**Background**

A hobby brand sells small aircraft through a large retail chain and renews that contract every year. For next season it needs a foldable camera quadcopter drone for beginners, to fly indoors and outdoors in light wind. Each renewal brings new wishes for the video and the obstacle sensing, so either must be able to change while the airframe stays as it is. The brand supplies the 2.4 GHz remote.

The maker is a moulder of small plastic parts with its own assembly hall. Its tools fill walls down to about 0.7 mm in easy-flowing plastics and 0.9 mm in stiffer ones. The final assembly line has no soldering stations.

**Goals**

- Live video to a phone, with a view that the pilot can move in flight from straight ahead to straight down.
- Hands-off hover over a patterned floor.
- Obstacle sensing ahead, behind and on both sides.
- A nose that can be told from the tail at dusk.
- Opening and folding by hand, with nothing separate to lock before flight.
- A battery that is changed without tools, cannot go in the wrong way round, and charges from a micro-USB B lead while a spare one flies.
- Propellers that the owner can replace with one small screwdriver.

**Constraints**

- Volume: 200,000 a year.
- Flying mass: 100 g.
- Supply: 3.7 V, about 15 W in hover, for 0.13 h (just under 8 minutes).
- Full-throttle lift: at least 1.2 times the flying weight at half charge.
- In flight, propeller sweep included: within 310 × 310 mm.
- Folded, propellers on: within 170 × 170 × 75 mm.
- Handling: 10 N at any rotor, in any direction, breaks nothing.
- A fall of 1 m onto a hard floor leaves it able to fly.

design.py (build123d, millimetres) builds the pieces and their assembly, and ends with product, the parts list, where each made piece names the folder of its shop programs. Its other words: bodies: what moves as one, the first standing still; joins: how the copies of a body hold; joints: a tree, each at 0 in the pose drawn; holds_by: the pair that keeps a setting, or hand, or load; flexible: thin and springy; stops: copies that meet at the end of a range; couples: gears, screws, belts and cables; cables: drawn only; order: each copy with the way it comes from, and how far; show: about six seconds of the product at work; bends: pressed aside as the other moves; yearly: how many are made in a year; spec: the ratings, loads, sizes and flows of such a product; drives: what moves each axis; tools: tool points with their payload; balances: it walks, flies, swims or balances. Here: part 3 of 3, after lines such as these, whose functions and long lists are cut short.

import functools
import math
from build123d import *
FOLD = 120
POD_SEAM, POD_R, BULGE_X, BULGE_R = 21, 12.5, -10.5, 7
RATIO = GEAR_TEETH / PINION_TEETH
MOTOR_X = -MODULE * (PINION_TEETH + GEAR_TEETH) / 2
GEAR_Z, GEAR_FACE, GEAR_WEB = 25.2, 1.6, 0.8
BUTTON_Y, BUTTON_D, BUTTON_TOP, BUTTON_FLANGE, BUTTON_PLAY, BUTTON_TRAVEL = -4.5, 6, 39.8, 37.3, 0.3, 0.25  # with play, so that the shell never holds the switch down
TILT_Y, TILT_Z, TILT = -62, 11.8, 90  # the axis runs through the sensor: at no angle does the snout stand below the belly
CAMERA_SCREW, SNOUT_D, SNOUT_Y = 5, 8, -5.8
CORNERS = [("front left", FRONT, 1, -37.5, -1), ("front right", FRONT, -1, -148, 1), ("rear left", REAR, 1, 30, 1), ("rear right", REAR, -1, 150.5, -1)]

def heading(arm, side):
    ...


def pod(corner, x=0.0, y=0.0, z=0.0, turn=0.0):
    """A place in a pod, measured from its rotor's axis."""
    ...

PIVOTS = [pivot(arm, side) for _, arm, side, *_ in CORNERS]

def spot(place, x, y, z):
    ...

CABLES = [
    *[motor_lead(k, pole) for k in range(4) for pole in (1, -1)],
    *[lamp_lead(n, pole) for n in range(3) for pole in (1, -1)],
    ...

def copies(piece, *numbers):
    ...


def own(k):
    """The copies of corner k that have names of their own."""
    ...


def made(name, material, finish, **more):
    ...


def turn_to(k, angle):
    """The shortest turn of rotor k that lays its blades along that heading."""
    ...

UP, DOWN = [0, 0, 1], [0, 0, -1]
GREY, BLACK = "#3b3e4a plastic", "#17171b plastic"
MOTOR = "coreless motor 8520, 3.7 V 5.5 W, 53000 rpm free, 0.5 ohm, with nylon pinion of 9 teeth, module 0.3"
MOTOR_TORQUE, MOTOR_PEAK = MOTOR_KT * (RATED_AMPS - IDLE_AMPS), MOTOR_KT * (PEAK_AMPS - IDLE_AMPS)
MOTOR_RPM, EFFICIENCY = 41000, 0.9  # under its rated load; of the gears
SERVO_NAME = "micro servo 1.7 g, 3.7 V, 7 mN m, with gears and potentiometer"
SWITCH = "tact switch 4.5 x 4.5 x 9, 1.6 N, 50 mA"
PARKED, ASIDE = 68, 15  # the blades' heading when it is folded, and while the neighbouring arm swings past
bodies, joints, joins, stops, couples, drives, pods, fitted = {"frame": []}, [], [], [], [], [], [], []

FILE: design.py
for k, corner in enumerate(CORNERS):
    (name, arm, side, _, way), n, (arm_copy, foot_copy, propeller_copy, gear_copy) = corner, k + 1, own(k)
    folded, pod_screws, other = side * arm["way"] * FOLD, copies("Pod screw", 3 * n - 2, 3 * n - 1, 3 * n), (k + 2) % 4
    bodies[name + " arm"] = [arm_copy, foot_copy, f"Pod cap-{n}", f"Motor can-{n}", *copies("Bush", n, n + 4), *pod_screws]
    bodies[name + " rotor"] = [propeller_copy, gear_copy, f"Rotor shaft-{n}", f"Circlip-{n}", f"Small screw-{n}"]
    bodies[name + " motor"] = [f"Motor rotor-{n}", f"Pinion-{n}"]
    joints += [
        {"name": name + " fold", "type": "hinge", "on": "frame", "moves": name + " arm", "at": spot(PIVOTS[k], 0, 0, POD_SEAM), "axis": UP, "range": sorted([0, folded]),
         "holds_by": [f"Detent ring-{n}", arm_copy], "after": {CORNERS[other][0] + " rotor": turn_to(other, -ASIDE * arm["way"])}},
        {"name": name + " rotor", "type": "hinge", "on": name + " arm", "moves": name + " rotor", "at": pod(corner, z=GEAR_Z).position, "axis": UP},
        {"name": name + " motor", "type": "hinge", "on": name + " arm", "moves": name + " motor", "at": pod(corner, MOTOR_X, z=GEAR_Z).position, "axis": UP}]
    stops += [{"joint": name + " fold", "at": at, "between": [arm_copy, "Lower shell-1"]} for at in (0, folded)]
    couples += [{"follows": name + " motor", "drive": name + " rotor", "ratio": -RATIO, "between": [f"Pinion-{n}", gear_copy]}]
    # The craft hovers at 5,200 rpm and 3 mN m, with 1 A and 2.6 V at each motor, which then loses 0.85 W.
    # With 0.09 ohm in the pack and as much in each motor's switch and leads, full throttle lifts 180 g on a full cell, 155 g at 3.8 V and 140 g at 3.6 V
    drives += [{"joint": name + " rotor", "by": [f"Motor can-{n}", f"Motor rotor-{n}"], "rated": round(MOTOR_TORQUE * RATIO * EFFICIENCY, 4),
                "peak": round(MOTOR_PEAK * RATIO * EFFICIENCY, 4), "speed": MOTOR_RPM / RATIO * 360 / 60}]
    joins += [[a, b, "press"] for a, b in ((f"Bush-{n}", arm_copy), (f"Bush-{n + 4}", arm_copy), (f"Motor can-{n}", arm_copy),
                                           (f"Rotor shaft-{n}", gear_copy), (f"Motor plug-{n}", f"Motor socket-{n}"))]
    joins += [[f"Circlip-{n}", f"Rotor shaft-{n}", "clamp"], [f"Motor socket-{n}", "Flight board-1", "solder"], [f"Infrared emitter-{n}", "Turret board-1", "solder"]]
    pods += [
        {"group": name + " spindle", "steps": [{"put": [gear_copy]}, {"put": [f"Rotor shaft-{n}"], "from": DOWN, "travel": 20}]},
        {"group": name + " arm", "steps": [
            {"put": [arm_copy]}, {"put": [f"Bush-{n}"], "from": UP, "travel": 8}, {"put": [f"Bush-{n + 4}"], "from": DOWN, "travel": 8},
            {"put": [f"@{name} spindle"], "from": UP, "travel": 20}, {"put": [f"Circlip-{n}"], "from": Vector(1, 0, 0).rotate(Axis.Z, heading(arm, side)), "travel": 5},
            {"put": [f"Motor can-{n}", f"Motor rotor-{n}", f"Pinion-{n}"], "from": DOWN, "travel": 20}, {"put": [foot_copy], "from": DOWN, "travel": 24},
            {"put": [f"Pod cap-{n}"], "from": UP, "travel": 24}, {"put": pod_screws, "from": UP, "travel": 16}]}]
    fitted += [{"put": [f"@{name} arm"], "from": UP, "travel": 30}]
bodies["camera"] = ["Left camera housing-1", "Right camera housing-1", "Camera module-1", "Servo output-1", "Small screw-11"]
bodies["button"] = ["Power button-1", "Switch plunger-1"]
rotors = lambda turn: {CORNERS[k][0] + " rotor": turn(k) for k in range(4)}
folds = lambda share: {name + " fold": share * side * arm["way"] * FOLD for name, arm, side, *_ in CORNERS}

product = {
    "name": "Folding camera quadcopter",
    "yearly": 200000,
    "pieces": {
        **made("Upper shell", "ABS", GREY), **made("Lower shell", "ABS", GREY), **made("Belly cover", "PP", BLACK), **made("Power button", "ABS", GREY),
        # The eye lenses are smoked, and let the lamps shine through
        **made("Left eye lens", "PC", "#23242c plastic"), **made("Right eye lens", "PC", "#23242c plastic"), **made("Light bar", "PC", "clear"),
        **made("Front arm", "ABS", BLACK), **made("Rear arm", "ABS", BLACK), **made("Front foot", "PP", BLACK), **made("Rear foot", "PP", BLACK), **made("Pod cap", "PP", BLACK),
        **made("Detent ring", "acetal (POM)", "white plastic", flexible=True), **made("Rotor gear A", "acetal (POM)", "white plastic"), **made("Rotor gear B", "acetal (POM)", "black plastic"),
        **made("Rotor shaft", "stainless steel 420", "stainless steel"), **made("Propeller A", "PP", "#26262b plastic"), **made("Propeller B", "PP", "#26262b plastic"),
        **made("Left camera housing", "PP", BLACK), **made("Right camera housing", "PP", BLACK), **made("Turret base", "PP", BLACK), **made("Turret cap", "PP", "#202025 plastic"),
        **made("Battery case", "ABS", GREY), **made("Battery lid", "ABS", GREY), **made("Barometer pad", "foam", "black foam"), **made("Cell pad", "foam", "black foam"),
        **made("Flight board", "FR4", "green plastic"), **made("Video board", "FR4", "green plastic"), **made("Turret board", "FR4", "green plastic"), **made("Charge board", "FR4", "green plastic"),
        # The screws are locked by the plastic that they form their thread in. On the propellers the flats carry the torque, either way round
        "Small screw": {"bought": "TAPPING 1.4x5"}, "Pod screw": {"bought": "TAPPING 1.4x8"}, "Body screw": {"bought": "TAPPING 1.7x6"},
        "Motor can": {"bought": MOTOR, "material": "steel", "finish": "nickel", "grams": 4.2},
        "Motor rotor": {"bought": MOTOR, "material": "steel", "finish": "copper", "grams": 0.6},
        "Pinion": {"bought": MOTOR, "material": "PA6", "finish": "white plastic", "grams": 0.03},
        "Bush": {"bought": "flanged oil-filled sintered bronze bush 1.5 x 3 x 2.5", "material": "sintered bronze", "finish": "brass", "grams": 0.1},
        "Circlip": {"bought": "retaining washer (E-clip) DIN 6799, size 1.2", "material": "spring steel", "finish": "blackened steel", "grams": 0.01, "flexible": True},
        "Camera module": {"bought": "camera module OV2640 8 x 8 with JPEG encoder, 120 degree lens, with 24-way flat cable", "material": "plastic", "finish": "black plastic", "grams": 0.35},
        "Flow camera": {"bought": "QVGA serial camera module 8 x 8, 3.3 V, with 8-way flat cable", "material": "plastic", "finish": "black plastic", "grams": 0.35},
        "Servo case": {"bought": SERVO_NAME, "material": "plastic", "finish": "black plastic", "grams": 1.6},
        "Servo output": {"bought": SERVO_NAME, "material": "plastic", "finish": "white plastic", "grams": 0.1},
        "Cell": {"bought": "lithium polymer cell 752540, 3.7 V 600 mAh 25C, with protection board and thermistor", "material": "aluminium", "finish": "aluminium", "grams": 14.5},
        "Battery socket": {"bought": "2-pole blade battery socket, 3.5 mm pitch, 8 A", "material": "plastic", "finish": "black plastic", "grams": 0.3},
        "Battery contact": {"bought": "2-pole blade battery plug, 3.5 mm pitch, 8 A, slide-in mount", "material": "plastic", "finish": "black plastic", "grams": 0.45},
        "Charge socket": {"bought": "micro-USB B receptacle, 5 V 1 A", "material": "steel", "finish": "nickel", "grams": 0.2},
        "Supply socket": {"bought": "keyed battery connector BT2.0, board side, 9 A", "material": "plastic", "finish": "white plastic", "grams": 0.25},
        "Supply plug": {"bought": "keyed battery connector BT2.0, lead side, 9 A", "material": "plastic", "finish": "white plastic", "grams": 0.3},
        "Motor socket": {"bought": "JST PH header B2B-PH-K, 2 A", "material": "plastic", "finish": "white plastic", "grams": 0.12},
        "Motor plug": {"bought": "JST PH plug PHR-2, 2 A", "material": "plastic", "finish": "white plastic", "grams": 0.1},
        "Signal socket": {"bought": "Molex PicoBlade header 53047-0410, 1 A", "material": "plastic", "finish": "white plastic", "grams": 0.08},
        "Signal plug": {"bought": "Molex PicoBlade plug 51021-0400, 1 A", "material": "plastic", "finish": "white plastic", "grams": 0.06},
        "Lamp socket": {"bought": "Molex PicoBlade header 53047-0610, 1 A", "material": "plastic", "finish": "white plastic", "grams": 0.11},
        "Lamp plug": {"bought": "Molex PicoBlade plug 51021-0600, 1 A", "material": "plastic", "finish": "white plastic", "grams": 0.09},
        "Aerial": {"bought": "2.4 GHz whip aerial, insulated solid wire, 31 long", "material": "copper", "finish": "white plastic", "grams": 0.07},
        "Camera socket": {"bought": "FPC connector, 24 ways, 0.5 mm pitch", "material": "plastic", "finish": "white plastic", "grams": 0.13},
        "Flat cable socket": {"bought": "FPC connector, 8 ways, 0.5 mm pitch", "material": "plastic", "finish": "white plastic", "grams": 0.06},
        "Turret header": {"bought": "pin header 1 x 4, 2.0 mm pitch, 15 long", "material": "brass", "finish": "brass", "grams": 0.15},
        "Turret socket": {"bought": "socket strip 1 x 4, 2.0 mm pitch", "material": "plastic", "finish": "black plastic", "grams": 0.13},
        "Switch case": {"bought": SWITCH, "material": "plastic", "finish": "steel", "grams": 0.1},
        "Switch plunger": {"bought": SWITCH, "material": "plastic", "finish": "black plastic", "grams": 0.02},
        "Barometer": {"bought": "barometric sensor BMP280, 3 V", "material": "steel", "finish": "steel", "grams": 0.01},
        "Lamp": {"bought": "white LED 3 mm, 3 V 20 mA, with sleeved leads", "material": "plastic", "finish": "clear", "grams": 0.07},
        "Infrared emitter": {"bought": "infrared LED 3 mm, 940 nm, 1.3 V 20 mA 0.03 W, legs bent", "material": "plastic", "finish": "clear", "grams": 0.07},
        "Infrared receiver": {"bought": "infrared receiver module 38 kHz with amplifier and demodulator, 2.7 to 5.5 V, 3 mm dome, three leads", "material": "plastic", "finish": "black plastic", "grams": 0.07}},
    "bodies": bodies,
    "joins": joins + [
        *[[lens, "Upper shell-1", "glue"] for lens in ("Left eye lens-1", "Right eye lens-1", "Light bar-1")],
        *[[lamp, "Lower shell-1", "glue"] for lamp in copies("Lamp", 1, 2, 3)],
        *[[part, "Flight board-1", "solder"] for part in (*copies("Signal socket", 1, 2, 3), "Lamp socket-1", "Supply socket-1", "Aerial-1")],
        *[[part, "Video board-1", "solder"] for part in ("Signal socket-4", "Camera socket-1", "Flat cable socket-1", "Aerial-2")],
        *[[part, "Charge board-1", "solder"] for part in ("Battery socket-1", "Charge socket-1")],
        *[[f"Signal plug-{n}", f"Signal socket-{n}", "press"] for n in range(1, 5)],
        ["Lamp plug-1", "Lamp socket-1", "press"], ["Supply plug-1", "Supply socket-1", "press"], ["Power button-1", "Switch plunger-1", "press"],
        ["Switch case-1", "Flight board-1", "solder"], ["Barometer-1", "Flight board-1", "solder"], ["Barometer pad-1", "Barometer-1", "glue"],
        ["Infrared receiver-1", "Turret board-1", "solder"], ["Turret header-1", "Turret board-1", "solder"],
        # The servo's shaft drives by its flat, and the belly cover's cheeks keep the housing on it
        ["Turret socket-1", "Upper shell-1", "glue"], ["Turret base-1", "Upper shell-1", "snap"], ["Servo output-1", "Left camera housing-1", "press"],
        ["Cell pad-1", "Cell-1", "glue"], ["Battery lid-1", "Battery case-1", "glue"], ["Battery case-1", "Belly cover-1", "snap"]],
    "joints": joints + [
        {"name": "camera tilt", "type": "hinge", "on": "frame", "moves": "camera", "at": [0, TILT_Y, TILT_Z], "axis": [1, 0, 0], "range": [0, TILT]},
        {"name": "power button", "type": "slide", "on": "frame", "moves": "button", "at": [0, BUTTON_Y, BUTTON_FLANGE], "axis": DOWN, "range": [0, BUTTON_TRAVEL],
         "holds_by": ["Switch plunger-1", "Switch case-1"]}],
    "stops": stops + [{"joint": "power button", "at": at, "between": ["Switch plunger-1", "Switch case-1"]} for at in (0, BUTTON_TRAVEL)],
    "couples": couples,
    "bends": [[f"Detent ring-{k + 1}", own(k)[0]] for k in range(4)],
    "drives": drives + [{"joint": "camera tilt", "by": ["Servo case-1", "Servo output-1"], "rated": 0.005, "peak": 0.007, "speed": 300}],
    "tools": [{"on": "Camera module-1", "at": [0, TILT_Y + SNOUT_Y, TILT_Z], "payload_kg": 0}],
    "balances": True,
    "cables": CABLES,
    "order": pods + [
        {"group": "camera", "steps": [
            {"put": ["Left camera housing-1"]}, {"put": ["Camera module-1"], "from": [-1, 0, 0], "travel": 10}, {"put": ["Right camera housing-1"], "from": [-1, 0, 0], "travel": 10},
            {"put": ["Small screw-11"], "from": [-1, 0, 0], "travel": 14}, {"put": ["Servo case-1", "Servo output-1"], "from": [1, 0, 0], "travel": 8}]},

        {"group": "video board", "steps": [{"put": ["Video board-1"]}, {"put": ["Signal socket-4", "Camera socket-1", "Flat cable socket-1", "Aerial-2"], "from": UP, "travel": 6}]},
        {"group": "flight board", "steps": [
            {"put": ["Flight board-1"]}, {"put": ["Switch case-1", "Switch plunger-1"], "from": UP, "travel": 6},
            {"put": ["Barometer-1", *copies("Motor socket", 1, 2, 3, 4), *copies("Signal socket", 1, 2, 3), "Lamp socket-1", "Supply socket-1", "Aerial-1"], "from": UP, "travel": 8},
            {"put": ["Barometer pad-1", "Power button-1"], "from": UP, "travel": 8}]},
        {"put": ["Belly cover-1"]},
        {"put": ["Flow camera-1", "Battery contact-1"], "from": UP, "travel": 16},
        {"put": ["@video board"], "from": UP, "travel": 12},
        {"put": [*copies("Small screw", 7, 8), "Signal plug-4"], "from": UP, "travel": 12},
        {"put": ["@camera"], "from": UP, "travel": 16},
        {"put": ["Lower shell-1"], "from": UP, "travel": 12},
        {"put": copies("Lamp", 1, 2, 3), "from": UP, "travel": 8},
        {"put": ["@flight board"], "from": UP, "travel": 12},
        {"put": copies("Small screw", 5, 6), "from": UP, "travel": 16},
        *fitted,
        {"put": copies("Detent ring", 1, 2, 3, 4), "from": UP, "travel": 10},
        {"group": "upper shell", "steps": [
            {"put": ["Upper shell-1"]}, {"put": ["Left eye lens-1", "Right eye lens-1", "Light bar-1", "Turret socket-1"], "from": DOWN, "travel": 30}]},
        # Every plug comes on the leads of its motor, servo, lamps, contact, board or socket
        {"put": [*copies("Motor plug", 1, 2, 3, 4), *copies("Signal plug", 1, 2, 3), "Lamp plug-1", "Supply plug-1"], "from": UP, "travel": 10},
        {"put": ["@upper shell"], "from": UP, "travel": 30},
        {"put": copies("Body screw", *range(1, 9)), "from": DOWN, "travel": 30},
        {"put": [own(k)[2] for k in range(4)], "from": UP, "travel": 16},
        {"put": copies("Small screw", 1, 2, 3, 4), "from": UP, "travel": 12},
        {"group": "turret board", "steps": [
            {"put": ["Turret board-1"]}, {"put": ["Infrared receiver-1", *copies("Infrared emitter", 1, 2, 3, 4)], "from": UP, "travel": 8}, {"put": ["Turret header-1"], "from": DOWN, "travel": 6}]},
        {"group": "turret", "steps": [
            {"put": ["Turret base-1"]}, {"put": ["@turret board"], "from": UP, "travel": 20}, {"put": ["Turret cap-1"], "from": UP, "travel": 20},
            {"put": copies("Small screw", 9, 10), "from": DOWN, "travel": 25}]},
        {"put": ["@turret"], "from": UP, "travel": 16},
        {"group": "charge board", "steps": [{"put": ["Charge board-1"]}, *[{"put": [socket], "from": UP, "travel": 6} for socket in ("Battery socket-1", "Charge socket-1")]]},
        {"group": "battery", "steps": [
            {"put": ["Battery case-1"]}, {"put": ["@charge board"], "from": UP, "travel": 10}, {"put": ["Cell-1"], "from": UP, "travel": 14},
            {"put": ["Cell pad-1"], "from": UP, "travel": 6}, {"put": ["Battery lid-1"], "from": UP, "travel": 6}]},
        {"put": ["@battery"], "from": [0, 1, 0], "travel": 64}],
    "show": [
        {"move": rotors(lambda k: turn_to(k, PARKED)), "seconds": 0.4},
        {"move": {**folds(1), **rotors(lambda k: turn_to(k, PARKED) - folds(1)[CORNERS[k][0] + " fold"])}, "seconds": 1.2},
        {"move": {**folds(0), **rotors(lambda k: turn_to(k, PARKED))}, "seconds": 1.2},
        {"move": {"power button": BUTTON_TRAVEL}, "seconds": 0.2},
        {"move": {"power button": 0}, "light": True, "seconds": 0.2},
        {"move": {"camera tilt": TILT, **rotors(lambda k: 1080 * CORNERS[k][4])}, "seconds": 1.5, "steady": True},
        {"move": {"camera tilt": 0, **rotors(lambda k: 2160 * CORNERS[k][4])}, "seconds": 1.5, "steady": True}],
    # With walls near the thinnest that can be moulded, this one comes to 114 g
    "spec": {"grams": 100, "volts": 3.7, "watts": 15, "run_hours": 0.13},
}
